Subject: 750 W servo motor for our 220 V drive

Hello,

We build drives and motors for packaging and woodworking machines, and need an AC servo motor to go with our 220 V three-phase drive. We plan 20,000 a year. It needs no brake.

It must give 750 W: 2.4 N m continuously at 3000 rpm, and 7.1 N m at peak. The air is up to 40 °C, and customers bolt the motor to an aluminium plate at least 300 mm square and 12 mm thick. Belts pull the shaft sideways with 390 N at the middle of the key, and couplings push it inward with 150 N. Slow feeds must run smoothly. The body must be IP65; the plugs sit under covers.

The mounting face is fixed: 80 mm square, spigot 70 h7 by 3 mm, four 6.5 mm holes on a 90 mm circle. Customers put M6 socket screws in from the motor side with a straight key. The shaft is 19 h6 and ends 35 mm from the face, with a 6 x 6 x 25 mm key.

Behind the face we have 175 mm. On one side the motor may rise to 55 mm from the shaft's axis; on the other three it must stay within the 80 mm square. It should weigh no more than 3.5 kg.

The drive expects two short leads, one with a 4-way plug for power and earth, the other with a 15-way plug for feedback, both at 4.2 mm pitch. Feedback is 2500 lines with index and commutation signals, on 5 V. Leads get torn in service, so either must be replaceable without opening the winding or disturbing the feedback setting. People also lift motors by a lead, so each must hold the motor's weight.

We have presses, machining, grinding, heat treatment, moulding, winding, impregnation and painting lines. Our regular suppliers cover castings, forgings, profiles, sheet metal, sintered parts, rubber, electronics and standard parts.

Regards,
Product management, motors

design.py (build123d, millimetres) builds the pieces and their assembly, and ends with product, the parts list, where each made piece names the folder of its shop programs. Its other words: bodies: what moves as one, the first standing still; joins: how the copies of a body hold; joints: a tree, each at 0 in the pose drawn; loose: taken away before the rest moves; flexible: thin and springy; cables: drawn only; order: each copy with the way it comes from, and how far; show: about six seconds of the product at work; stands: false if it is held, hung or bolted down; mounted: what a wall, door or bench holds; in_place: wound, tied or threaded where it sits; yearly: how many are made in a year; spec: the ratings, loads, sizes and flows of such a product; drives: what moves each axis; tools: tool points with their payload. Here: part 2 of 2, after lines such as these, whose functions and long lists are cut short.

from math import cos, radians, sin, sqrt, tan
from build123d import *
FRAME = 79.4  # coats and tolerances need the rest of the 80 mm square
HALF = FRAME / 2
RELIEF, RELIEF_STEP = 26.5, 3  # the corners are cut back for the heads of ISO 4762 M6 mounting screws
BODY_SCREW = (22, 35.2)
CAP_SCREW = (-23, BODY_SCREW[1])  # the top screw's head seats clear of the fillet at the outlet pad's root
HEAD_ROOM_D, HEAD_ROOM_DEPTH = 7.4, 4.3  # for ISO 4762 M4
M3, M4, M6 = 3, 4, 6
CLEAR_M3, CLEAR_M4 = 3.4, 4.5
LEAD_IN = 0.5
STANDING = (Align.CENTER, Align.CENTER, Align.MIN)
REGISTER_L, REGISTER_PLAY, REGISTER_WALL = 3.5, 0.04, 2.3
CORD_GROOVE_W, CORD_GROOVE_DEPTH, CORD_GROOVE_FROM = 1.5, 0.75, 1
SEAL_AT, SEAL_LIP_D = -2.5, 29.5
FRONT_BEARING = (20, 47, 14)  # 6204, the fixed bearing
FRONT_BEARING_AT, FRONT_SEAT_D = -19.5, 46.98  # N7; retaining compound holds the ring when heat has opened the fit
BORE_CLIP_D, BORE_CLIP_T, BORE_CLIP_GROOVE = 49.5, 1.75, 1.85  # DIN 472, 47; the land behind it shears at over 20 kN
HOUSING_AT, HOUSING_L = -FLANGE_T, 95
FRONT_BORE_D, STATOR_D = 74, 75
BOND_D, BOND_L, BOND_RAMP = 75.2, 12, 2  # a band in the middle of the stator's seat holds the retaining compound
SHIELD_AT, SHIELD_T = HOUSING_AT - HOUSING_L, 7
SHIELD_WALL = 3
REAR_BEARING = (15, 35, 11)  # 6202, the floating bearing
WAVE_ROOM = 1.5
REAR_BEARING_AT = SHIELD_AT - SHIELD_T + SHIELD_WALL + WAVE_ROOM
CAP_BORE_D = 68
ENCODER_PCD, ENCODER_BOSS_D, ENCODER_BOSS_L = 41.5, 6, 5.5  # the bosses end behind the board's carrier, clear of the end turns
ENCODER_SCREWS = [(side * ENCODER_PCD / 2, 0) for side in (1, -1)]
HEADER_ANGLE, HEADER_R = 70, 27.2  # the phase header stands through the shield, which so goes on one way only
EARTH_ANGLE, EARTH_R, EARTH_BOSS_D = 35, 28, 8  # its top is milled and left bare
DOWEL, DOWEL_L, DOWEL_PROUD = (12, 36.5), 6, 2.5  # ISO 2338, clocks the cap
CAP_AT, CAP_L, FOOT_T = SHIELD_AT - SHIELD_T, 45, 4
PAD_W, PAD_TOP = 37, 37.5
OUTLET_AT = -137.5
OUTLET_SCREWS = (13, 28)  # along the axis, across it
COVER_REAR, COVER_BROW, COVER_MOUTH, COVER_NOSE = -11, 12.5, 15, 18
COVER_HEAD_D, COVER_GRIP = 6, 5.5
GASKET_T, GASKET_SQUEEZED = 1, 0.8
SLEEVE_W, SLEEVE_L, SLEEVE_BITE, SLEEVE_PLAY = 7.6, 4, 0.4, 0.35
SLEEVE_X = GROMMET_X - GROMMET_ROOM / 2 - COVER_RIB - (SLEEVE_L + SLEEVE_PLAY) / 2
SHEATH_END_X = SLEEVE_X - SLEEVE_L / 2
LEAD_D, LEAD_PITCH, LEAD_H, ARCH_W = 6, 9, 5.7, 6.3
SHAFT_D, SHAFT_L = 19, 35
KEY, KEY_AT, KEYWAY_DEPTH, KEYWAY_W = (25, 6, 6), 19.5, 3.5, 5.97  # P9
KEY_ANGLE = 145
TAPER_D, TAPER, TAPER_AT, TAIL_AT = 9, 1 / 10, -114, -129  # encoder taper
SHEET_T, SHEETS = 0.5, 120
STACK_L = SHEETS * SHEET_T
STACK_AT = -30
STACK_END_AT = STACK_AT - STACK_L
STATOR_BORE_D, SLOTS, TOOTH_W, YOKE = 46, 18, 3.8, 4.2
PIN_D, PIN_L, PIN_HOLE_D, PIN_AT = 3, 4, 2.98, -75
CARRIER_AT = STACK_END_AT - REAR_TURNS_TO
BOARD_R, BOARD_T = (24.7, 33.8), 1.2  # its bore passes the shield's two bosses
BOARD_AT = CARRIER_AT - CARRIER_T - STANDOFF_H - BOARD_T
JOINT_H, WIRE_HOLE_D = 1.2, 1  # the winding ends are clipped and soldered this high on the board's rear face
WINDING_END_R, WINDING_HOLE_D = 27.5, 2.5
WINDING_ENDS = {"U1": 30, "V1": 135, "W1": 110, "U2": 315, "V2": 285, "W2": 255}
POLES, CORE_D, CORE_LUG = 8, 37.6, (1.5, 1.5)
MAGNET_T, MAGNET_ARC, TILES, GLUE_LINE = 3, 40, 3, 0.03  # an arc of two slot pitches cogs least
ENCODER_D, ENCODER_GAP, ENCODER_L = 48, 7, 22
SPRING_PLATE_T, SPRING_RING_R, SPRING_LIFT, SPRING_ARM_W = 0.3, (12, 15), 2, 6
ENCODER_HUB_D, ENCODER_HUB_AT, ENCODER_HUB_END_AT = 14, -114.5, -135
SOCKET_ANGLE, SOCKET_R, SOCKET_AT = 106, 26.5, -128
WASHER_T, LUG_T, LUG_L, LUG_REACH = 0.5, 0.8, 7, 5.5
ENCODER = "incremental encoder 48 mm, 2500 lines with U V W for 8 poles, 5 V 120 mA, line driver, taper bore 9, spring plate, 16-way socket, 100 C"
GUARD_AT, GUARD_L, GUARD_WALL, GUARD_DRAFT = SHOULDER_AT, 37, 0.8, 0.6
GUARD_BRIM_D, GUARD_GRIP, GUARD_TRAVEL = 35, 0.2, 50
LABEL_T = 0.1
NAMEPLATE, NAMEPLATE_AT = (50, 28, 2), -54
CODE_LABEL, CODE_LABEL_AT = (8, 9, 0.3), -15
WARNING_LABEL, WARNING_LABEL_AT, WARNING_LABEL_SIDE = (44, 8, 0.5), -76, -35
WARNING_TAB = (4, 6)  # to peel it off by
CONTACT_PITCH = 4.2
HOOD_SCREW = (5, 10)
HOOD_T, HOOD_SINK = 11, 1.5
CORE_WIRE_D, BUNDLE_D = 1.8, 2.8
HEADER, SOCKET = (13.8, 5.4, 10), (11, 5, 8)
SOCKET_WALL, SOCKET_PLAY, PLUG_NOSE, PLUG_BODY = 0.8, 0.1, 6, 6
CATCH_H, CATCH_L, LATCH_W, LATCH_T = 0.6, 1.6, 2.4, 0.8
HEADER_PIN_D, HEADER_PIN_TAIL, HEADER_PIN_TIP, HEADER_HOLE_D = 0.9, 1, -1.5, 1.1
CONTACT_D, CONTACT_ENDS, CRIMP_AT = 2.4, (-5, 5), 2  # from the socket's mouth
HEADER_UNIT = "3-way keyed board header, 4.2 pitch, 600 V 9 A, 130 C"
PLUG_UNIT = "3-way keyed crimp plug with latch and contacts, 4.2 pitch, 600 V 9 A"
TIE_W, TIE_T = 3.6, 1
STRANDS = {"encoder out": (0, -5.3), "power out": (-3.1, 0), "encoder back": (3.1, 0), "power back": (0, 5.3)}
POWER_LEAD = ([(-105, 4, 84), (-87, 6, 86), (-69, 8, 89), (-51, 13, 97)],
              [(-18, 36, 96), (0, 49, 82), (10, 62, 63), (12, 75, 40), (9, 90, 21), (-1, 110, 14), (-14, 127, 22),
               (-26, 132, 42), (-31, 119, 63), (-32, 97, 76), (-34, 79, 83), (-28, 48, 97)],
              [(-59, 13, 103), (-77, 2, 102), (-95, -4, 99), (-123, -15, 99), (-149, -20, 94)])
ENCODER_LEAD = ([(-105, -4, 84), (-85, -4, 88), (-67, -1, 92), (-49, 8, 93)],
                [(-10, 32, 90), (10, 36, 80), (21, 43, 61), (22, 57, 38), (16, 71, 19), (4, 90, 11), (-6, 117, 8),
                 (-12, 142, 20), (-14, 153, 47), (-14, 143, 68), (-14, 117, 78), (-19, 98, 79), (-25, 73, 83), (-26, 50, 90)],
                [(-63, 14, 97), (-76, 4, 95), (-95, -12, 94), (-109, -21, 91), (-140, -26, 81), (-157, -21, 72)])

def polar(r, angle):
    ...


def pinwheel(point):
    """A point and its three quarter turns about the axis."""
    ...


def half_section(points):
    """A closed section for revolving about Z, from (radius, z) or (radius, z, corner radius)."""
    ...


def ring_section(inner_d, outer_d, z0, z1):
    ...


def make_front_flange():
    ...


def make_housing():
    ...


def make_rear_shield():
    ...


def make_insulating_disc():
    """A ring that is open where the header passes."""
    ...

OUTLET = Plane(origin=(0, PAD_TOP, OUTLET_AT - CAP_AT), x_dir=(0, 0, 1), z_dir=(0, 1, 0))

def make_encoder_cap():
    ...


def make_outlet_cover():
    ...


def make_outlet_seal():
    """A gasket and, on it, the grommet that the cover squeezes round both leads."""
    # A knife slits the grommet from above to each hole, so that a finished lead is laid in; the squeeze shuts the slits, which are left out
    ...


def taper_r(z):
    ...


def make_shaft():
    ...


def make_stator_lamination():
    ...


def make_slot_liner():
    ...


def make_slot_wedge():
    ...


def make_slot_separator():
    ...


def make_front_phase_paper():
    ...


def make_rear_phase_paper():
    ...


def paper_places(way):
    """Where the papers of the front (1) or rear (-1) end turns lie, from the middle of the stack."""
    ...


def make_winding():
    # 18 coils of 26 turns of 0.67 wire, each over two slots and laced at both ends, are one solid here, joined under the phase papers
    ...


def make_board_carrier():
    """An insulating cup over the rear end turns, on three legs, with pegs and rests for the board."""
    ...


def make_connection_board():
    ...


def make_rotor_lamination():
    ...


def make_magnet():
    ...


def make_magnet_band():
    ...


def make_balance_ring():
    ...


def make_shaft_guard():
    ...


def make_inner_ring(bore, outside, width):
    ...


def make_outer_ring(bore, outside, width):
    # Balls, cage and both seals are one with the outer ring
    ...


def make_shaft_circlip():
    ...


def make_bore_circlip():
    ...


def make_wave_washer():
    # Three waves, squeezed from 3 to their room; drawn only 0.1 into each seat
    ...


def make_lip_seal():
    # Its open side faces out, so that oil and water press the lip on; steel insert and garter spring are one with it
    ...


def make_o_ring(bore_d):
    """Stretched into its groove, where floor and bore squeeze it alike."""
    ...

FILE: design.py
def make_key():
    with BuildPart() as key:
        with BuildSketch():
            SlotOverall(KEY[0], KEY[1])
        extrude(amount=KEY[2])
        chamfer(key.edges().group_by(Axis.Z)[0] + key.edges().group_by(Axis.Z)[-1], 0.3)
    return key.part


def make_cap_screw(d, length):
    """ISO 4762."""
    head, key = {M3: (5.5, 2.5), M4: (7, 3)}[d]
    with BuildPart() as screw:
        revolve(half_section([(0, -length), (0.38 * d, -length), (d / 2, 0.12 * d - length), (d / 2, 0), (head / 2, 0), (head / 2, 0.9 * d), (head / 2 - 0.1 * d, d), (0, d)]), Axis.Z)
        with BuildSketch(Plane.XY.offset(d)):
            RegularPolygon(key / 2, 6, major_radius=False)
        extrude(amount=-0.55 * d, mode=Mode.SUBTRACT)
    return screw.part


def make_pan_screw(d, length):
    """ISO 7045."""
    head, height = {2: (4, 1.6), M3: (5.6, 2.4)}[d]
    with BuildPart() as screw:
        revolve(half_section([(0, -length), (0.38 * d, -length), (d / 2, 0.12 * d - length), (d / 2, 0), (head / 2, 0), (head / 2, height, 0.55 * height), (0, height)]), Axis.Z)
        with BuildSketch(Plane.XY.offset(height)):
            Rectangle(0.55 * head, 0.22 * d)
            Rectangle(0.22 * d, 0.55 * head)
        extrude(amount=-0.55 * height, mode=Mode.SUBTRACT)
    return screw.part


def make_washer():
    with BuildPart() as washer:
        revolve(ring_section(3.2, 7, 0, WASHER_T), Axis.Z)
    return washer.part


def make_pin(length):
    """ISO 2338."""
    with BuildPart() as pin:
        Cylinder(PIN_D / 2, length, align=STANDING)
        chamfer(pin.edges().filter_by(GeomType.CIRCLE), 0.3)
    return pin.part


def make_lead_sleeve():
    with BuildPart() as sleeve:
        with BuildSketch():
            RectangleRounded(SLEEVE_W, SLEEVE_W, 1)
            Circle((LEAD_D - SLEEVE_BITE) / 2, mode=Mode.SUBTRACT)
        extrude(amount=SLEEVE_L / 2, both=True)
    return sleeve.part


def keyed_outline(length, width):
    """Two bevelled corners let a plug in one way only."""
    with BuildSketch() as outline:
        Rectangle(length, width)
        chamfer(outline.vertices().group_by(Axis.Y)[0], width / 4)
    return outline.sketch


def socket_body(length, width, height):
    """A keyed pocket whose mouth lies at Z = 0 and looks up, with the catch for the plug's latch at its +X end."""
    end = length / 2
    with BuildPart(mode=Mode.PRIVATE) as socket:
        with BuildSketch():
            RectangleRounded(length, width, 1)
        extrude(amount=-height)
        extrude(keyed_outline(length - 2 * SOCKET_WALL, width - 2 * SOCKET_WALL), PLUG_NOSE + 0.3, dir=(0, 0, -1), mode=Mode.SUBTRACT)
        with BuildSketch(Plane.XZ):
            Polygon((end, 0), (end, -CATCH_L), (end + CATCH_H, -CATCH_L), (end + CATCH_H, 0.3 - CATCH_L), align=None)
        extrude(amount=LATCH_W / 2, both=True)
    return socket.part


def make_phase_header():
    with BuildPart() as header:
        add(socket_body(*HEADER))
        with GridLocations(CONTACT_PITCH, 0, 3, 1):
            Hole(HEADER_PIN_D / 2)
    return header.part


def make_header_pin():
    with BuildPart() as pin:
        revolve(ring_section(0, HEADER_PIN_D, -HEADER[2] - BOARD_T - HEADER_PIN_TAIL, HEADER_PIN_TIP), Axis.Z)
        chamfer(pin.edges().filter_by(GeomType.CIRCLE), 0.2)
    return pin.part


def make_phase_contact():
    """A socket for the header's pin, and a barrel that is crimped on the core."""
    mouth, top = CONTACT_ENDS
    floor = HEADER_PIN_TIP + LEAD_IN
    with BuildPart() as contact:
        revolve(half_section([(0, floor), (HEADER_PIN_D / 2, floor), (HEADER_PIN_D / 2, mouth + 0.3), (HEADER_PIN_D / 2 + 0.3, mouth), (CONTACT_D / 2, mouth),
                              (CONTACT_D / 2, top), (CORE_WIRE_D / 2, top), (CORE_WIRE_D / 2, CRIMP_AT), (0, CRIMP_AT)]), Axis.Z)
    return contact.part


def plug_body(socket):
    """Its shoulder lies on the socket's mouth at Z = 0; a thumb on the latch's tail frees it."""
    length, width, _ = socket
    end, wall, hook = length / 2, 2 * (SOCKET_WALL + SOCKET_PLAY), -CATCH_L - SOCKET_PLAY
    arm = end + CATCH_H + SOCKET_PLAY
    with BuildPart(mode=Mode.PRIVATE) as plug:
        extrude(keyed_outline(length - wall, width - wall), PLUG_NOSE, dir=(0, 0, -1))
        chamfer(plug.edges().group_by(Axis.Z)[0], LEAD_IN)
        with BuildSketch():
            RectangleRounded(length, width - SOCKET_WALL, 0.5)
        extrude(amount=PLUG_BODY)
        with BuildSketch(Plane.XZ):
            Polygon((end, PLUG_BODY), (end, PLUG_BODY - LATCH_T), (arm, PLUG_BODY - LATCH_T), (arm, hook), (end + SOCKET_PLAY, hook), (end + SOCKET_PLAY, hook - 0.3),
                    (arm, hook - 1.4), (arm + LATCH_T, hook - 1.4), (arm + LATCH_T, PLUG_BODY + 2), (arm, PLUG_BODY + 2), (arm, PLUG_BODY), align=None)
        extrude(amount=LATCH_W / 2, both=True)
    return plug.part


def make_phase_plug():
    with BuildPart() as plug:
        add(plug_body(HEADER))
        with Locations((0, 0, PLUG_BODY)):
            with GridLocations(CONTACT_PITCH, 0, 3, 1):
                CounterBoreHole(HEADER_HOLE_D / 2, CONTACT_D / 2, PLUG_BODY - CONTACT_ENDS[0], PLUG_BODY + PLUG_NOSE)
    return plug.part


def make_signal_plug():
    with BuildPart() as plug:
        add(plug_body(SOCKET))
        with Locations((0, 0, PLUG_BODY)):
            Hole(BUNDLE_D / 2, PLUG_BODY - CRIMP_AT)
    return plug.part


def make_earth_lug():
    """A ring terminal whose barrel is bent up square."""
    with BuildPart() as lug:
        with BuildSketch():
            Circle(2.8)
            Rectangle(6.4, 3, align=(Align.MIN, Align.CENTER))
            Circle(1.6, mode=Mode.SUBTRACT)
        extrude(amount=LUG_T)
        with Locations((LUG_REACH, 0)):
            Cylinder(1.6, LUG_L, align=STANDING)
        with Locations((LUG_REACH, 0, LUG_L)):
            Hole(CORE_WIRE_D / 2, LUG_L / 2)
    return lug.part


def socket_place(r, angle, z):
    """The frame of a socket that looks rearward, with its latch toward the larger angles."""
    return Plane((*polar(r, angle), z), x_dir=(*polar(1, angle + 90), 0), z_dir=(0, 0, -1)).location


def make_encoder_case():
    """The fixed part, on its spring plate; Z = 0 is the shield's rear face."""
    front, rear = -ENCODER_GAP, -ENCODER_GAP - ENCODER_L
    inner, outer = SPRING_RING_R
    crank = [(outer - 1, -SPRING_LIFT), (outer + 0.3, -SPRING_LIFT), (outer + 1.6, 0), (ENCODER_PCD / 2 - 2, 0)]
    with BuildPart(mode=Mode.PRIVATE) as ear:
        with BuildSketch(Plane.XZ):
            Polygon(*crank[::-1], *[(x + SPRING_PLATE_T / 2, z - SPRING_PLATE_T) for x, z in crank], align=None)
        extrude(amount=SPRING_ARM_W / 2, both=True)
        with BuildSketch():
            with Locations(ENCODER_SCREWS[0]):
                RectangleRounded(7.6, 11, 2)
                SlotOverall(5.6, 3.2, rotation=90, mode=Mode.SUBTRACT)
        extrude(amount=-SPRING_PLATE_T)
    with BuildPart() as case:
        revolve(ring_section(2 * inner, 2 * outer, -SPRING_LIFT - SPRING_PLATE_T, -SPRING_LIFT), Axis.Z)
        with PolarLocations(0, 2):
            add(ear.part)
        # Two posts, a quarter turn from the ears, carry the case on the ring
        with BuildSketch(Plane.XY.offset(-SPRING_LIFT - SPRING_PLATE_T)):
            with GridLocations(0, inner + outer, 1, 2):
                RectangleRounded(SPRING_ARM_W, 4, 1)
        extrude(amount=front + SPRING_LIFT + SPRING_PLATE_T)
        revolve(half_section([(ENCODER_HUB_D / 2 + 0.2, front), (ENCODER_D / 2, front), (ENCODER_D / 2, front - 2), (ENCODER_D / 2 - 0.5, front - 2),
                              (ENCODER_D / 2 - 0.5, rear, 1.5), (ENCODER_HUB_D / 2 + 0.2, rear)]), Axis.Z)
        # The socket for its lead, on a web
        with Locations(socket_place(SOCKET_R, SOCKET_ANGLE, SOCKET_AT - CAP_AT)):
            add(socket_body(*SOCKET))
            with Locations((0, 0.5 - SOCKET[1] / 2)):
                Box(SOCKET[0] - 3, 2, SOCKET[2], align=(Align.CENTER, Align.MAX, Align.MAX))
        # Ways for the driver to the two mounting screws
        with BuildSketch(Plane.XY.offset(front)):
            with PolarLocations(ENCODER_PCD / 2 + 2, 2):
                SlotCenterToCenter(4, 7.6)
        extrude(amount=-ENCODER_L, mode=Mode.SUBTRACT)
    return case.part


def make_encoder_hub():
    """The turning part, in the shaft's coordinates."""
    r, floor = ENCODER_HUB_D / 2, TAIL_AT - 1
    with BuildPart() as hub:
        revolve(half_section([(taper_r(ENCODER_HUB_AT), ENCODER_HUB_AT), (r, ENCODER_HUB_AT), (r, ENCODER_HUB_END_AT), (CLEAR_M4 / 2, ENCODER_HUB_END_AT),
                              (CLEAR_M4 / 2, floor), (taper_r(floor), floor)]), Axis.Z)
    return hub.part


def make_label(length, width, radius, tab=None):
    with BuildPart() as label:
        with BuildSketch():
            RectangleRounded(length, width, radius)
            if tab:
                with Locations((-length / 2, 0)):
                    SlotOverall(2 * tab[0], tab[1])
        extrude(amount=LABEL_T)
    return label.part


def contact_silos(start, columns, rows):
    """The sleeves of a plug's contacts; one has two bevelled corners, so that the plug goes in one way only."""
    with BuildSketch(Plane.YZ.offset(start)) as silos:
        with GridLocations(CONTACT_PITCH, CONTACT_PITCH, columns, rows):
            Rectangle(3.6, 3.6)
        chamfer(silos.faces().sort_by(Axis.X)[0].vertices().group_by(Axis.Y)[0], 0.7)
        with GridLocations(CONTACT_PITCH, CONTACT_PITCH, columns, rows):
            Circle(1.2, mode=Mode.SUBTRACT)
    return silos.sketch


def make_power_plug():
    """Gland nut, split hood and four-way housing along +X, from where the lead goes in."""
    nut_d, nut_l, hood, hood_end, front = 14, 11, 14.5, 36, 42
    with BuildPart() as plug:
        with BuildSketch(Plane.YZ):
            Circle(nut_d / 2)
        extrude(amount=nut_l + 1)
        chamfer(plug.edges().filter_by(GeomType.CIRCLE), 0.5)
        with BuildSketch(Plane.YZ.offset(1.2)):
            with PolarLocations(nut_d / 2, 36):
                Circle(0.35)
        extrude(amount=nut_l - 1.2, mode=Mode.SUBTRACT)
        with BuildSketch(Plane.YZ):
            Circle(LEAD_D / 2 + 2)
        extrude(amount=1.5, mode=Mode.SUBTRACT)
        for x, size in ((nut_l + 0.8, hood - 1.5), (nut_l + 7, hood), (hood_end, hood)):
            with BuildSketch(Plane.YZ.offset(x)):
                RectangleRounded(size, size, 1)
        loft(ruled=True)
        # The seam of the two halves, and the windows of their catches
        for side in (1, -1):
            with BuildSketch(Plane.XZ.offset(side * hood / 2)):
                with BuildLine():
                    Polyline((nut_l, 0), (22, 0), (22, -1), (28, -1), (28, 0), (hood_end, 0))
                trace(line_width=0.4)
                with Locations((20, 3.2), (25, -3.6), (30, 3.2)):
                    Rectangle(2.4, 1.8)
            extrude(amount=1.2, both=True, mode=Mode.SUBTRACT)
        with BuildSketch(Plane.YZ.offset(hood_end)):
            Rectangle(10, 10)
        extrude(amount=front - hood_end)
        extrude(contact_silos(front, 2, 2), 8)
        with BuildSketch(Plane.XZ):
            Polygon((39, -5), (41, -5), (41, -6), (47, -6), (47, -5), (49, -6.5), (49, -7.2), (37, -7.2), (37, -6), (39, -6), align=None)
        extrude(amount=1.8, both=True)
    return plug.part


def make_encoder_plug():
    """Flaring hood and 15-way housing along +X, from where the lead goes in."""
    height, flare, clamp_l, hood_end, front = 26, 16.5, 10, 28, 37
    with BuildPart() as plug:
        with BuildSketch():
            half = [(0, HOOD_T / 2), (clamp_l, HOOD_T / 2), (hood_end - 5, flare / 2), (hood_end, flare / 2)]
            Polygon(*[(x, -y) for x, y in half], *half[::-1], align=None)
        extrude(amount=height / 2, both=True)
        fillet(plug.edges(), 0.6)
        with BuildSketch(Plane.YZ):
            Circle(LEAD_D / 2 + 0.6)
        extrude(amount=1, mode=Mode.SUBTRACT)
        with BuildSketch(Plane.YZ.offset(hood_end)):
            Rectangle(3 * CONTACT_PITCH + 1.6, 5 * CONTACT_PITCH + 1.6)
        extrude(amount=front - hood_end)
        extrude(contact_silos(front, 3, 5), 7)
        with BuildSketch():
            Polygon((32, -7), (32, -9.4), (43, -9.4), (43, -8.6), (41.5, -7.2), (41.5, -8.2), (34, -8.2), (34, -7), align=None)
        extrude(amount=2.5, both=True)
        for amount, d in ((HOOD_T - 1, 2), (HOOD_SINK, 4.6)):
            with BuildSketch(Plane.XZ.offset(-HOOD_T / 2)):
                with Locations((HOOD_SCREW[0], HOOD_SCREW[1]), (HOOD_SCREW[0], -HOOD_SCREW[1])):
                    Circle(d / 2)
            extrude(amount=amount, mode=Mode.SUBTRACT)
    return plug.part


def make_cable_tie():
    """Drawn tight round the four strands, which run along Z."""
    with BuildSketch() as bundle:
        Polygon(*[STRANDS[name] for name in ("encoder out", "encoder back", "power back", "power out")], align=None)
        offset(amount=LEAD_D / 2)
    with BuildPart() as tie:
        with BuildSketch():
            offset(bundle.sketch, TIE_T)
            add(bundle.sketch, mode=Mode.SUBTRACT)
        extrude(amount=TIE_W / 2, both=True)
        with BuildPart() as head:
            with Locations((0, STRANDS["power back"][1] + LEAD_D / 2 + 2.2)):
                Box(5.5, 4.2, TIE_W + 2.6)
            fillet(head.edges(), 1)
    return tie.part


# Places in the product: the motor lies on the floor with its shaft along +x
MOTOR = Plane(origin=(0, 0, HALF), x_dir=(0, 1, 0), z_dir=(1, 0, 0)).location
ROTOR = MOTOR * Rot(0, 0, KEY_ANGLE)
REARWARD = Rot(180, 0, 0)
SEAL_PLACE = MOTOR * Pos(0, 0, CAP_AT) * OUTLET.location
POWER_PLUG = Pos(-155, -22, 92) * Rot(0, 0, 204) * Rot(0, 16, 0) * Rot(50, 0, 0)
ENCODER_PLUG = Pos(-170, -18, 64) * Rot(0, 0, 184) * Rot(0, 31, 0) * Rot(25, 0, 0)
TIE = Pos(-37, 24, 97) * Rot(0, 0, 41) * Rot(-31, 0, 0) * Plane.YZ.location
LUG = MOTOR * Pos(*polar(EARTH_R, EARTH_ANGLE), CAP_AT - REGISTER_L) * Rot(0, 0, EARTH_ANGLE + 95) * REARWARD
HEADER_PLACE = MOTOR * socket_place(HEADER_R, HEADER_ANGLE, BOARD_AT - HEADER[2])
SOCKET_PLACE = MOTOR * socket_place(SOCKET_R, SOCKET_ANGLE, SOCKET_AT)
FORWARD, BACK, UP = [1, 0, 0], [-1, 0, 0], [0, 0, 1]


def point(place, x=0, y=0, z=0):
    return list((place * Pos(x, y, z)).position)


def heading(place, x=0, y=0, z=0):
    return list((place * Pos(x, y, z)).position - place.position)


def lead(side, out, loop, back, name, plug):
    """A lead from inside the outlet, out through the tie, round its loop and back through the tie to its plug."""
    y = side * LEAD_PITCH / 2
    fixed = {1: FORWARD, 0: FORWARD, len(out) + 2: heading(TIE, z=1), len(out) + len(loop) + 3: heading(TIE, z=-1), len(out) + len(loop) + len(back) + 4: heading(plug, x=1)}
    points = [point(SEAL_PLACE, SHEATH_END_X - 0.5, y, LEAD_H), point(SEAL_PLACE, COVER_MOUTH + 1, y, LEAD_H), *out, point(TIE, *STRANDS[name + " out"]),
              *loop, point(TIE, *STRANDS[name + " back"]), *back, point(plug, x=2)]
    ways = [fixed.get(k) or list((Vector(*p) - Vector(*points[k - 1])).normalized() + (Vector(*points[k + 1]) - Vector(*p)).normalized()) for k, p in enumerate(points)]
    return {"d": LEAD_D, "finish": "black PVC", "through": [["frame", list(p), list(Vector(*way).normalized())] for p, way in zip(points, ways)]}


def core(d, colour, start, y, end):
    """An insulated core from its terminal back along the cap, and in a half circle up through the window into its lead's sheath."""
    turn_at, low = OUTLET_AT + SHEATH_END_X, HALF + SOCKET_R - 0.6
    r = (HALF + PAD_TOP + LEAD_H + end[1] - low) / 2
    run = [start, [start[0] - PLUG_BODY + CRIMP_AT, *start[1:]]]
    turn = [([turn_at - r * sin(a), y + (end[0] - y) * (1 - cos(a)) / 2, low + r * (1 - cos(a))], [-cos(a), (end[0] - y) * sin(a) / (2 * r), sin(a)])
            for a in map(radians, range(0, 181, 45))]
    ways = [*[(p, BACK) for p in run], *turn, ([turn_at + 2, end[0], low + 2 * r], FORWARD)]
    return {"d": d, "finish": colour + " PVC", "through": [["frame", p, list(Vector(*way).normalized())] for p, way in ways]}


if __name__ == "__main__":
    stator_lamination, rotor_lamination, magnet, balance_ring = make_stator_lamination(), make_rotor_lamination(), make_magnet(), make_balance_ring()
    slot_liner, slot_wedge, slot_separator, washer = make_slot_liner(), make_slot_wedge(), make_slot_separator(), make_washer()
    front_paper, rear_paper = make_front_phase_paper(), make_rear_phase_paper()
    body_screw, cap_screw, lead_sleeve = make_cap_screw(M4, 12), make_cap_screw(M3, 10), make_lead_sleeve()
    pan_screw, hood_screw, header_pin, phase_contact = make_pan_screw(M3, 6), make_pan_screw(2, 8), make_header_pin(), make_phase_contact()
    stack_middle, cord_middle = STACK_AT - STACK_L / 2, CORD_GROOVE_FROM + CORD_GROOVE_W / 2
    slots = [MOTOR * Rot(0, 0, 360 * k / SLOTS) * Pos(0, 0, stack_middle) for k in range(SLOTS)]
    encoder_seats = [MOTOR * Pos(x, y, CAP_AT - SPRING_PLATE_T) * REARWARD for x, y in ENCODER_SCREWS]
    assembly = Compound(children=[
        MOTOR * make_front_flange(),  # Front flange-1
        MOTOR * Pos(0, 0, HOUSING_AT) * make_housing(),  # Housing-1
        MOTOR * Pos(0, 0, SHIELD_AT) * make_rear_shield(),  # Rear shield-1
        MOTOR * Pos(0, 0, CAP_AT) * make_encoder_cap(),  # Encoder cap-1
        SEAL_PLACE * make_outlet_seal(),  # Outlet seal-1
        SEAL_PLACE * Pos(0, 0, GASKET_SQUEEZED) * make_outlet_cover(),  # Outlet cover-1
        *[MOTOR * Pos(0, 0, STACK_AT - (k + 1) * SHEET_T) * stator_lamination for k in range(SHEETS)],  # Stator lamination
        *[slot * slot_liner for slot in slots],  # Slot liner
        *[slot * slot_wedge for slot in slots],  # Slot wedge
        *[slot * slot_separator for slot in slots],  # Slot separator
        *[slots[0] * place * front_paper for place in paper_places(1)],  # Front phase paper
        *[slots[0] * place * rear_paper for place in paper_places(-1)],  # Rear phase paper
        MOTOR * Pos(0, 0, stack_middle) * make_winding(),  # Winding-1
        MOTOR * Pos(0, 0, CARRIER_AT) * make_board_carrier(),  # Board carrier-1
        MOTOR * Pos(0, 0, BOARD_AT) * make_connection_board(),  # Connection board-1
        HEADER_PLACE * make_phase_header(),  # Phase header-1
        *[HEADER_PLACE * place * header_pin for place in GridLocations(CONTACT_PITCH, 0, 3, 1)],  # Header pin
        HEADER_PLACE * make_phase_plug(),  # Phase plug-1
        *[HEADER_PLACE * place * phase_contact for place in GridLocations(CONTACT_PITCH, 0, 3, 1)],  # Phase contact
        SOCKET_PLACE * make_signal_plug(),  # Signal plug-1
        Pos(PIN_AT, 0, FRAME - PIN_L) * make_pin(PIN_L),  # Stator pin-1
        MOTOR * Pos(*DOWEL, CAP_AT - DOWEL_PROUD) * make_pin(DOWEL_L),  # Cap dowel-1
        MOTOR * Pos(0, 0, CAP_AT + SHIELD_WALL) * Rot(0, 0, HEADER_ANGLE) * make_insulating_disc(),  # Insulating disc-1
        *[SEAL_PLACE * Pos(SLEEVE_X, side * LEAD_PITCH / 2, LEAD_H) * Rot(0, -90, 0) * lead_sleeve for side in (1, -1)],  # Lead sleeve
        ROTOR * make_shaft(),  # Shaft-1
        *[ROTOR * Pos(0, 0, STACK_AT - (k + 1) * SHEET_T) * rotor_lamination for k in range(SHEETS)],  # Rotor lamination
        *[ROTOR * Rot(0, 0, 360 * k / POLES) * Pos(0, 0, STACK_END_AT + (row + 0.5) * STACK_L / TILES) * magnet for row in range(TILES) for k in range(POLES)],  # Magnet
        ROTOR * Pos(0, 0, STACK_END_AT) * make_magnet_band(),  # Magnet band-1
        ROTOR * Pos(0, 0, STACK_AT) * balance_ring,  # Balance ring-1
        ROTOR * Pos(0, 0, STACK_END_AT) * REARWARD * balance_ring,  # Balance ring-2
        ROTOR * Pos(SHAFT_D / 2 - KEYWAY_DEPTH, 0, KEY_AT) * Rot(0, 90, 0) * make_key(),  # Key-1
        ROTOR * Pos(0, 0, GUARD_AT) * make_shaft_guard(),  # Shaft guard-1
        ROTOR * Pos(0, 0, FRONT_BEARING_AT) * make_inner_ring(*FRONT_BEARING),  # Front bearing inner ring-1
        MOTOR * Pos(0, 0, FRONT_BEARING_AT) * make_outer_ring(*FRONT_BEARING),  # Front bearing outer ring-1
        ROTOR * Pos(0, 0, REAR_BEARING_AT) * make_inner_ring(*REAR_BEARING),  # Rear bearing inner ring-1
        MOTOR * Pos(0, 0, REAR_BEARING_AT) * make_outer_ring(*REAR_BEARING),  # Rear bearing outer ring-1
        ROTOR * Pos(0, 0, FRONT_BEARING_AT + FRONT_BEARING[2]) * make_shaft_circlip(),  # Shaft circlip-1
        MOTOR * Pos(0, 0, FRONT_BEARING_AT - BORE_CLIP_T) * make_bore_circlip(),  # Bore circlip-1
        MOTOR * Pos(0, 0, REAR_BEARING_AT - WAVE_ROOM) * make_wave_washer(),  # Wave washer-1

        MOTOR * Pos(0, 0, SEAL_AT) * make_lip_seal(),  # Lip seal-1
        MOTOR * Pos(0, 0, HOUSING_AT - cord_middle) * make_o_ring(FRONT_BORE_D),  # Flange O-ring-1
        MOTOR * Pos(0, 0, SHIELD_AT + cord_middle) * make_o_ring(STATOR_D),  # Shield O-ring-1
        MOTOR * Pos(0, 0, CAP_AT - cord_middle) * make_o_ring(CAP_BORE_D),  # Cap O-ring-1
        MOTOR * Pos(0, 0, CAP_AT) * make_encoder_case(),  # Encoder case-1
        ROTOR * make_encoder_hub(),  # Encoder hub-1
        ROTOR * Pos(0, 0, ENCODER_HUB_END_AT) * REARWARD * body_screw,  # Hub screw-1
        *[seat * washer for seat in encoder_seats],  # Washer
        *[seat * Pos(0, 0, WASHER_T) * pan_screw for seat in encoder_seats],  # Encoder screw
        LUG * make_earth_lug(),  # Earth lug-1
        LUG * Pos(0, 0, LUG_T) * washer,  # Earth washer-1
        LUG * Pos(0, 0, LUG_T + WASHER_T) * pan_screw,  # Earth screw-1
        *[MOTOR * Pos(x, y, -HEAD_ROOM_DEPTH) * body_screw for x, y in pinwheel(BODY_SCREW)],  # Body screw
        *[MOTOR * Pos(x, y, CAP_AT + HEAD_ROOM_DEPTH) * REARWARD * body_screw for x, y in pinwheel(BODY_SCREW)],  # Body screw
        *[MOTOR * Pos(x, y, CAP_AT - FOOT_T) * REARWARD * cap_screw for x, y in pinwheel(CAP_SCREW)],  # Cap screw
        *[SEAL_PLACE * Pos(0, 0, GASKET_SQUEEZED + COVER_GRIP) * place * cap_screw for place in GridLocations(*OUTLET_SCREWS, 2, 2)],  # Outlet screw
        Pos(NAMEPLATE_AT, 0, FRAME) * make_label(*NAMEPLATE),  # Nameplate-1
        Pos(CODE_LABEL_AT, 0, FRAME) * make_label(*CODE_LABEL),  # Code label-1
        Pos(WARNING_LABEL_AT, WARNING_LABEL_SIDE, HALF + RELIEF) * make_label(*WARNING_LABEL, WARNING_TAB),  # Warning label-1
        POWER_PLUG * make_power_plug(),  # Power plug-1
        ENCODER_PLUG * make_encoder_plug(),  # Encoder plug-1
        *[ENCODER_PLUG * Pos(HOOD_SCREW[0], HOOD_T / 2 - HOOD_SINK, side * HOOD_SCREW[1]) * Rot(-90, 0, 0) * hood_screw for side in (1, -1)],  # Hood screw
        TIE * make_cable_tie(),  # Cable tie-1
    ])


def copies(name, count, first=1):
    return [f"{name}-{k}" for k in range(first, first + count)]


def put(names, way, travel):
    return {"put": [names] if isinstance(names, str) else names, "from": way, "travel": travel}


def outward(angle):
    return [0, *polar(1, angle)]


def middle_sheets(length):
    """The stator's sheets within this length, about the middle of the pack."""
    return copies("Stator lamination", round(length / SHEET_T), round((STACK_L - length) / 2 / SHEET_T) + 1)


STATOR_SHEETS, ROTOR_SHEETS = copies("Stator lamination", SHEETS), copies("Rotor lamination", SHEETS)
LINERS, WEDGES, MAGNETS = copies("Slot liner", SLOTS), copies("Slot wedge", SLOTS), copies("Magnet", POLES * TILES)
SEPARATORS, FRONT_PAPERS, REAR_PAPERS = (copies(name, SLOTS) for name in ("Slot separator", "Front phase paper", "Rear phase paper"))

product = {
    "name": "750 W AC servo motor, 80 mm frame",
    "yearly": 20000,
    "pieces": {
        "Front flange": {"folder": "front_flange", "material": "aluminium A380", "finish": "black paint"},
        "Housing": {"folder": "housing", "material": "aluminium 6063-T6", "finish": "black paint"},
        "Rear shield": {"folder": "rear_shield", "material": "aluminium A380", "finish": "black paint"},
        "Encoder cap": {"folder": "encoder_cap", "material": "aluminium A380", "finish": "black paint"},
        "Outlet cover": {"folder": "outlet_cover", "material": "PA6-GF30 V0", "finish": "black plastic"},
        "Outlet seal": {"folder": "outlet_seal", "material": "rubber NBR", "finish": "black rubber"},
        "Stator lamination": {"folder": "stator_lamination", "material": "electrical steel M400-50A", "finish": "steel"},
        # All PET film is of a grade qualified for 155 C
        "Slot liner": {"folder": "slot_liner", "material": "PET", "finish": "white plastic"},
        "Slot wedge": {"folder": "slot_wedge", "material": "PET", "finish": "white plastic"},
        "Slot separator": {"folder": "slot_separator", "material": "PET", "finish": "white plastic"},
        "Front phase paper": {"folder": "front_phase_paper", "material": "PET", "finish": "white plastic"},
        "Rear phase paper": {"folder": "rear_phase_paper", "material": "PET", "finish": "white plastic"},
        "Insulating disc": {"folder": "insulating_disc", "material": "PET", "finish": "white plastic"},
        "Board carrier": {"folder": "board_carrier", "material": "PBT-GF30 V0", "finish": "white plastic"},
        "Connection board": {"folder": "connection_board", "material": "FR4", "finish": "green plastic"},
        "Shaft": {"folder": "shaft", "material": "steel C45", "finish": "steel"},
        "Rotor lamination": {"folder": "rotor_lamination", "material": "electrical steel M400-50A", "finish": "steel"},
        # Each rotor is balanced by drilling into these rings; the holes are left out
        "Balance ring": {"folder": "balance_ring", "material": "aluminium 6061-T6", "finish": "aluminium"},
        "Shaft guard": {"folder": "shaft_guard", "material": "LDPE", "finish": "#cbc8c6 plastic", "flexible": True},
        # The wire is bought, and the maker winds it
        "Winding": {"bought": "enamelled copper wire 0.67, class F, 94 m, for the 220 V 3 A stator winding", "material": "copper", "finish": "copper", "grams": 300},
        "Magnet": {"bought": "NdFeB N38SH arc magnet, 43.6 x 37.7 x 19.8, 40 degrees", "material": "steel", "finish": "nickel", "grams": 6.3},
        "Magnet band": {"bought": "epoxy glass banding tape 0.3", "material": "glass fibre", "finish": "#b9a35a plastic", "grams": 4},
        "Key": {"bought": "parallel key DIN 6885 A 6 x 6 x 25", "material": "steel C45", "finish": "steel", "grams": 7},
        # Both bearings are 2RZ, whose seals don't rub, with C3 clearance and grease for 150 C; the lip seal and the cap keep dirt from them
        "Front bearing inner ring": {"bought": "BEARING 6204", "grams": 28},
        "Front bearing outer ring": {"bought": "BEARING 6204", "grams": 78},
        "Rear bearing inner ring": {"bought": "BEARING 6202", "grams": 13},
        "Rear bearing outer ring": {"bought": "BEARING 6202", "grams": 32},
        "Shaft circlip": {"bought": "circlip DIN 471 20 x 1.2", "material": "spring steel", "finish": "blackened steel", "grams": 1.3, "flexible": True},
        "Bore circlip": {"bought": "circlip DIN 472 47 x 1.75", "material": "spring steel", "finish": "blackened steel", "grams": 6, "flexible": True},
        "Wave washer": {"bought": "wave spring washer for bearing 6202, 34.4 x 29 x 0.4, 3 high when free, 80 N at 1.5", "material": "spring steel", "finish": "blackened steel", "grams": 0.9, "flexible": True},
        "Lip seal": {"bought": "radial shaft seal 20 x 32 x 5 FKM", "material": "rubber FKM", "finish": "black rubber", "grams": 4},
        "Flange O-ring": {"bought": "ORING 72x1", "material": "rubber NBR"},
        "Shield O-ring": {"bought": "ORING 73x1", "material": "rubber NBR"},
        "Cap O-ring": {"bought": "ORING 66x1", "material": "rubber NBR"},
        # The case is an aluminium base under a plastic hood, on a steel spring plate
        "Encoder case": {"bought": ENCODER, "material": "aluminium", "finish": "black plastic", "grams": 80},
        "Encoder hub": {"bought": ENCODER, "material": "brass", "finish": "brass", "grams": 20},
        # The earth screw has a spring washer; all other screws in metal go in with thread locker
        "Hub screw": {"bought": "ISO4762 M4x12"},
        "Body screw": {"bought": "ISO4762 M4x12", "finish": "blackened steel"},
        "Cap screw": {"bought": "ISO4762 M3x10", "finish": "blackened steel"},
        "Outlet screw": {"bought": "ISO4762 M3x10", "finish": "blackened steel"},
        "Encoder screw": {"bought": "ISO7045 M3x6"},
        "Earth screw": {"bought": "ISO7045 M3x6"},
        "Hood screw": {"bought": "ISO7045 M2x8"},
        "Washer": {"bought": "ISO7089 M3"},
        "Earth washer": {"bought": "DIN137 M3"},
        "Stator pin": {"bought": "ISO2338 3x4"},
        "Cap dowel": {"bought": "ISO2338 3x6"},
        "Lead sleeve": {"bought": "crimp sleeve for a 6 mm lead, crimped to 7.6 square, 4 long", "material": "brass", "finish": "tin", "grams": 1},
        "Phase header": {"bought": HEADER_UNIT, "material": "PA6-GF30 V0", "finish": "black plastic", "grams": 0.7},
        "Header pin": {"bought": HEADER_UNIT, "material": "brass", "finish": "tin", "grams": 0.06},
        "Phase plug": {"bought": PLUG_UNIT, "material": "PA6 V0", "finish": "white plastic", "grams": 0.6},
        "Phase contact": {"bought": PLUG_UNIT, "material": "brass", "finish": "tin", "grams": 0.2},
        # The contacts of this plug and of the encoder's socket are left out
        "Signal plug": {"bought": "16-way keyed crimp plug with latch, two rows at 1 pitch, 50 V 1 A", "material": "PA6 V0", "finish": "white plastic", "grams": 0.6},
        "Earth lug": {"bought": "ring terminal M3 for 0.75 mm2, bent 90 degrees", "material": "copper", "finish": "tin", "grams": 0.7},
        "Nameplate": {"bought": "self-adhesive polyester label 50 x 28, printed with ratings and hot-surface sign ISO 7010 W017", "material": "PET", "finish": "#d0d2d4 plastic", "grams": 0.2},
        "Code label": {"bought": "self-adhesive polyester label 8 x 9", "material": "PET", "finish": "white plastic", "grams": 0.01},
        "Warning label": {"bought": "self-adhesive polyester label 44 x 8 with a tab", "material": "PET", "finish": "#e0cc10 plastic", "grams": 0.05},
        # Each plug is a housing, its crimped contacts and a hood in two halves, drawn as one piece
        "Power plug": {"bought": "4-way plug, 4.2 pitch, 600 V 9 A, with latch, hood and gland nut", "material": "PA6", "finish": "#2c2e30 plastic", "grams": 10},
        "Encoder plug": {"bought": "15-way plug, 4.2 pitch, with latch and screwed hood", "material": "PA6", "finish": "#44474a plastic", "grams": 14,
                         "threads": [{"male": False, "d": 2, "pitch": 0.4, "from": [HOOD_SCREW[0], HOOD_T / 2 - HOOD_SINK, side * HOOD_SCREW[1]],
                                      "to": [HOOD_SCREW[0], 1 - HOOD_T / 2, side * HOOD_SCREW[1]]} for side in (1, -1)]},
        "Cable tie": {"bought": "cable tie 3.6 x 100", "material": "PA6", "finish": "#e6e3d6 plastic", "grams": 0.4},
    },
    "bodies": {
        "frame": [],
        "rotor": ["Shaft-1", *ROTOR_SHEETS, *MAGNETS, "Magnet band-1", *copies("Balance ring", 2), "Key-1", "Shaft circlip-1",
                  "Front bearing inner ring-1", "Rear bearing inner ring-1", "Encoder hub-1", "Hub screw-1"],
        "guard": ["Shaft guard-1"],
    },
    "joins": [
        *[[sheet, behind, "press"] for pack in (STATOR_SHEETS, ROTOR_SHEETS) for sheet, behind in zip(pack, pack[1:])],
        *[[sheet, "Housing-1", "press"] for sheet in STATOR_SHEETS if sheet not in middle_sheets(BOND_L + 2 * BOND_RAMP)],
        # Retaining compound for 180 C, spread on the cold pack, fills the band as the housing closes; it holds the stator when heat has eased the shrink fit
        *[[sheet, "Housing-1", "glue"] for sheet in middle_sheets(BOND_L)],
        *[[sheet, "Shaft-1", "press"] for sheet in ROTOR_SHEETS],
        *[[name, "Winding-1", "glue"] for name in [*LINERS, *WEDGES, *SEPARATORS, *FRONT_PAPERS, *REAR_PAPERS, "Board carrier-1"]],
        *[[liner, STATOR_SHEETS[SHEETS // 2], "glue"] for liner in LINERS],
        ["Connection board-1", "Board carrier-1", "glue"],
        *[[pin, "Connection board-1", "solder"] for pin in copies("Header pin", 3)],
        ["Phase plug-1", "Phase header-1", "snap"],
        ["Signal plug-1", "Encoder case-1", "snap"],
        *[[magnet, ROTOR_SHEETS[SHEETS - 1 - (2 * (k // POLES) + 1) * SHEETS // (2 * TILES)], "glue"] for k, magnet in enumerate(MAGNETS)],
        *[[magnet, "Magnet band-1", "glue"] for magnet in MAGNETS],
        *[[name, "Shaft-1", "press"] for name in (*copies("Balance ring", 2), "Front bearing inner ring-1", "Rear bearing inner ring-1", "Key-1")],
        # The fixed bearing is shrunk in with retaining compound for 180 C, against its shoulder; the circlip only backs it up
        ["Front bearing outer ring-1", "Front flange-1", "press"],
        ["Front bearing outer ring-1", "Front flange-1", "glue"],
        ["Lip seal-1", "Front flange-1", "press"],
        ["Stator pin-1", "Housing-1", "press"],  # with sealant
        ["Cap dowel-1", "Rear shield-1", "press"],
        ["Insulating disc-1", "Rear shield-1", "glue"],
        *[[label, "Housing-1", "glue"] for label in ("Nameplate-1", "Code label-1", "Warning label-1")],
    ],
    "joints": [{"name": "shaft", "type": "hinge", "on": "frame", "moves": "rotor", "at": [0, 0, HALF], "axis": FORWARD},
               # The guard only sticks on the shaft for shipping, and is pulled off before the motor runs
               {"name": "guard", "type": "slide", "on": "rotor", "moves": "guard", "at": [GUARD_AT, 0, HALF], "axis": FORWARD, "range": [0, GUARD_TRAVEL], "loose": True}],
    "drives": [{"joint": "shaft", "by": ["Winding-1", "Magnet-1"], "rated": 2.4, "peak": 7.1, "speed": 18000, "brake": False}],
    # Supply: the motor never hangs on the mains. The drive, in its own cabinet, holds the fuses, the current limit, the overload trip and the emergency stop.
    # Motor: three phases, 220 V, 3 A rated and 9 A peak: power plug, 4 x 0.75 mm2 lead, phase plug, header, connection board, winding in star.
    # The lead's cores, PVC for 105 C, end at the phase plug in the cap; none of them enters the winding's chamber.
    # Earth: pin 4 of the power plug to the lug on the shield's bare pad; bare joint faces and their screws bond housing, flange and cap to it.
    # Encoder: 5 V, 120 mA from the drive; A, B, Z, U, V, W as pairs: encoder plug, shielded 14-core lead, signal plug, the encoder's socket.
    # Each lead is one cable, drawn as its sheath outside and as its cores inside the cap; the encoder's 14 cores are one bundle
    "cables": [
        lead(1, *POWER_LEAD, "power", POWER_PLUG),
        lead(-1, *ENCODER_LEAD, "encoder", ENCODER_PLUG),
        core(CORE_WIRE_D, "green-yellow", point(LUG, LUG_REACH, 0, LUG_L - 1), 7.5, (LEAD_PITCH / 2 + 1, -1)),
        core(CORE_WIRE_D, "red", point(HEADER_PLACE, -CONTACT_PITCH, 0, CRIMP_AT), 4.5, (LEAD_PITCH / 2 + 1, 1)),
        core(CORE_WIRE_D, "yellow", point(HEADER_PLACE, 0, 0, CRIMP_AT), 2.5, (LEAD_PITCH / 2 - 1, 1)),
        core(CORE_WIRE_D, "blue", point(HEADER_PLACE, CONTACT_PITCH, 0, CRIMP_AT), -0.5, (LEAD_PITCH / 2 - 1, -1)),
        core(BUNDLE_D, "grey", point(SOCKET_PLACE, 0, 0, CRIMP_AT), polar(SOCKET_R, SOCKET_ANGLE)[0], (-LEAD_PITCH / 2, 0)),
        *[{"d": 0.8, "finish": "copper", "through": [["frame", point(MOTOR, *polar(WINDING_END_R, angle), z), BACK] for z in (CARRIER_AT, BOARD_AT - JOINT_H)]}
          for angle in WINDING_ENDS.values()],
    ],
    "order": [
        # Each die presses its sheets into a pack as it blanks them
        *[{"group": name, "steps": [{"put": [pack[0]]}, *[put(sheet, BACK, 5) for sheet in pack[1:]]]}
          for name, pack in (("stator pack", STATOR_SHEETS), ("rotor pack", ROTOR_SHEETS))],
        {"group": "board", "steps": [{"put": ["Connection board-1"]}, put(["Phase header-1", *copies("Header pin", 3)], BACK, 10)]},
        {"group": "stator", "steps": [
            {"put": ["@stator pack"]},
            put(LINERS, BACK, 70),
            # The inserting machine draws in the bottom layer with its separators, then the top layer with its wedges; here the films go first
            put(SEPARATORS, BACK, 70),
            put(WEDGES, BACK, 70),
            {"put": ["Winding-1"], "in_place": "wound"},
            put(FRONT_PAPERS, FORWARD, 15),
            put(REAR_PAPERS, BACK, 10),
            put("Board carrier-1", BACK, 15),
            put("@board", BACK, 10)]},
        {"group": "wound housing", "steps": [{"put": ["Housing-1"]}, put("Stator pin-1", UP, 10), put("@stator", BACK, 100)]},
        {"group": "rotor", "steps": [
            {"put": ["Shaft-1"]},
            *[put(name, BACK, 110) for name in ("Balance ring-1", "@rotor pack", "Balance ring-2")],
            *[put(magnet, outward(KEY_ANGLE + 360 * k / POLES), 10) for k, magnet in enumerate(MAGNETS)],
            {"put": ["Magnet band-1"], "in_place": "wound"},
            put(["Rear bearing inner ring-1", "Rear bearing outer ring-1"], BACK, 40)]},
        {"group": "shield", "steps": [
            {"put": ["Rear shield-1"]}, put("Cap dowel-1", BACK, 10), put("Insulating disc-1", FORWARD, 20), put("Wave washer-1", FORWARD, 20),
            put("Shield O-ring-1", FORWARD, 15), put("Cap O-ring-1", BACK, 10)]},
        *[{"group": f"screw with washer {k}", "steps": [{"put": [f"Encoder screw-{k}"]}, put(f"Washer-{k}", FORWARD, 8)]} for k in (1, 2)],
        {"group": "earth screw with washer", "steps": [{"put": ["Earth screw-1"]}, put("Earth washer-1", FORWARD, 8)]},
        {"group": "encoder plug", "steps": [{"put": ["Encoder plug-1"]}, put(copies("Hood screw", 2), heading(ENCODER_PLUG, y=1), 12)]},
        {"put": ["Front flange-1"]},
        put(["Front bearing inner ring-1", "Front bearing outer ring-1"], BACK, 25),
        put("Bore circlip-1", BACK, 10),
        put("Flange O-ring-1", BACK, 20),
        put("@rotor", BACK, 65),
        put("Shaft circlip-1", FORWARD, 45),
        put("Lip seal-1", FORWARD, 45),
        put("@wound housing", BACK, 130),
        put(copies("Body screw", 4), FORWARD, 20),
        put("@shield", BACK, 40),
        put(copies("Body screw", 4, 5), BACK, 20),
        put(["Encoder case-1", "Encoder hub-1"], BACK, 25),
        put("Hub screw-1", BACK, 20),
        *[put(f"@screw with washer {k}", BACK, 40) for k in (1, 2)],
        # Both leads come finished from the bench, with sleeves, lug and all plugs; their inner ends pass the windows of seal and cap, and are connected in the open
        put("Earth lug-1", BACK, 40),
        put("@earth screw with washer", BACK, 40),
        put(["Phase plug-1", *copies("Phase contact", 3)], BACK, 40),
        put("Signal plug-1", BACK, 20),
        # The cap slides home along the leads, which are then laid into the grommet
        put("Encoder cap-1", BACK, 35),
        put(copies("Cap screw", 4), BACK, 50),
        put("Outlet seal-1", UP, 10),
        put(copies("Lead sleeve", 2), UP, 15),
        put("Outlet cover-1", UP, 15),
        put(copies("Outlet screw", 4), UP, 20),
        # The outer plugs have hung aside on their leads, which are now folded back over the cap
        put("@encoder plug", heading(ENCODER_PLUG, x=1), 20),
        put("Power plug-1", heading(POWER_PLUG, x=1), 20),
        put("Key-1", outward(KEY_ANGLE), 10),
        put(["Nameplate-1", "Code label-1", "Warning label-1"], UP, 20),
        put("Shaft guard-1", FORWARD, 40),
        {"put": ["Cable tie-1"], "in_place": "tied"},
    ],
    "show": [{"move": {"guard": GUARD_TRAVEL}, "seconds": 0.5}, *[{"move": {"shaft": 90 * k}, "seconds": 0.5} for k in (1, 2, 3, 4)],
             {"move": {"shaft": 1080}, "seconds": 2, "steady": True}, {"move": {"shaft": 0}, "seconds": 2}],
    "tools": [{"on": "Shaft-1", "at": [KEY_AT, 0, HALF], "payload_kg": 39}],
    "stands": False,
    "mounted": ["Front flange-1"],
    "spec": {
        "grams": 3000, "volts": 220, "watts": 750, "ip": 65, "mates": [["Front flange-1", "PCD 90"]],
        "loads": [{"joint": "shaft", "newton_metres": 7.1}, {"on": "Shaft-1", "newtons": 390, "way": [0, 0, -1], "at": [KEY_AT, 0, HALF]},
                  {"on": "Shaft-1", "newtons": 150, "way": BACK, "at": [SHAFT_L, 0, HALF]}],
    },
}
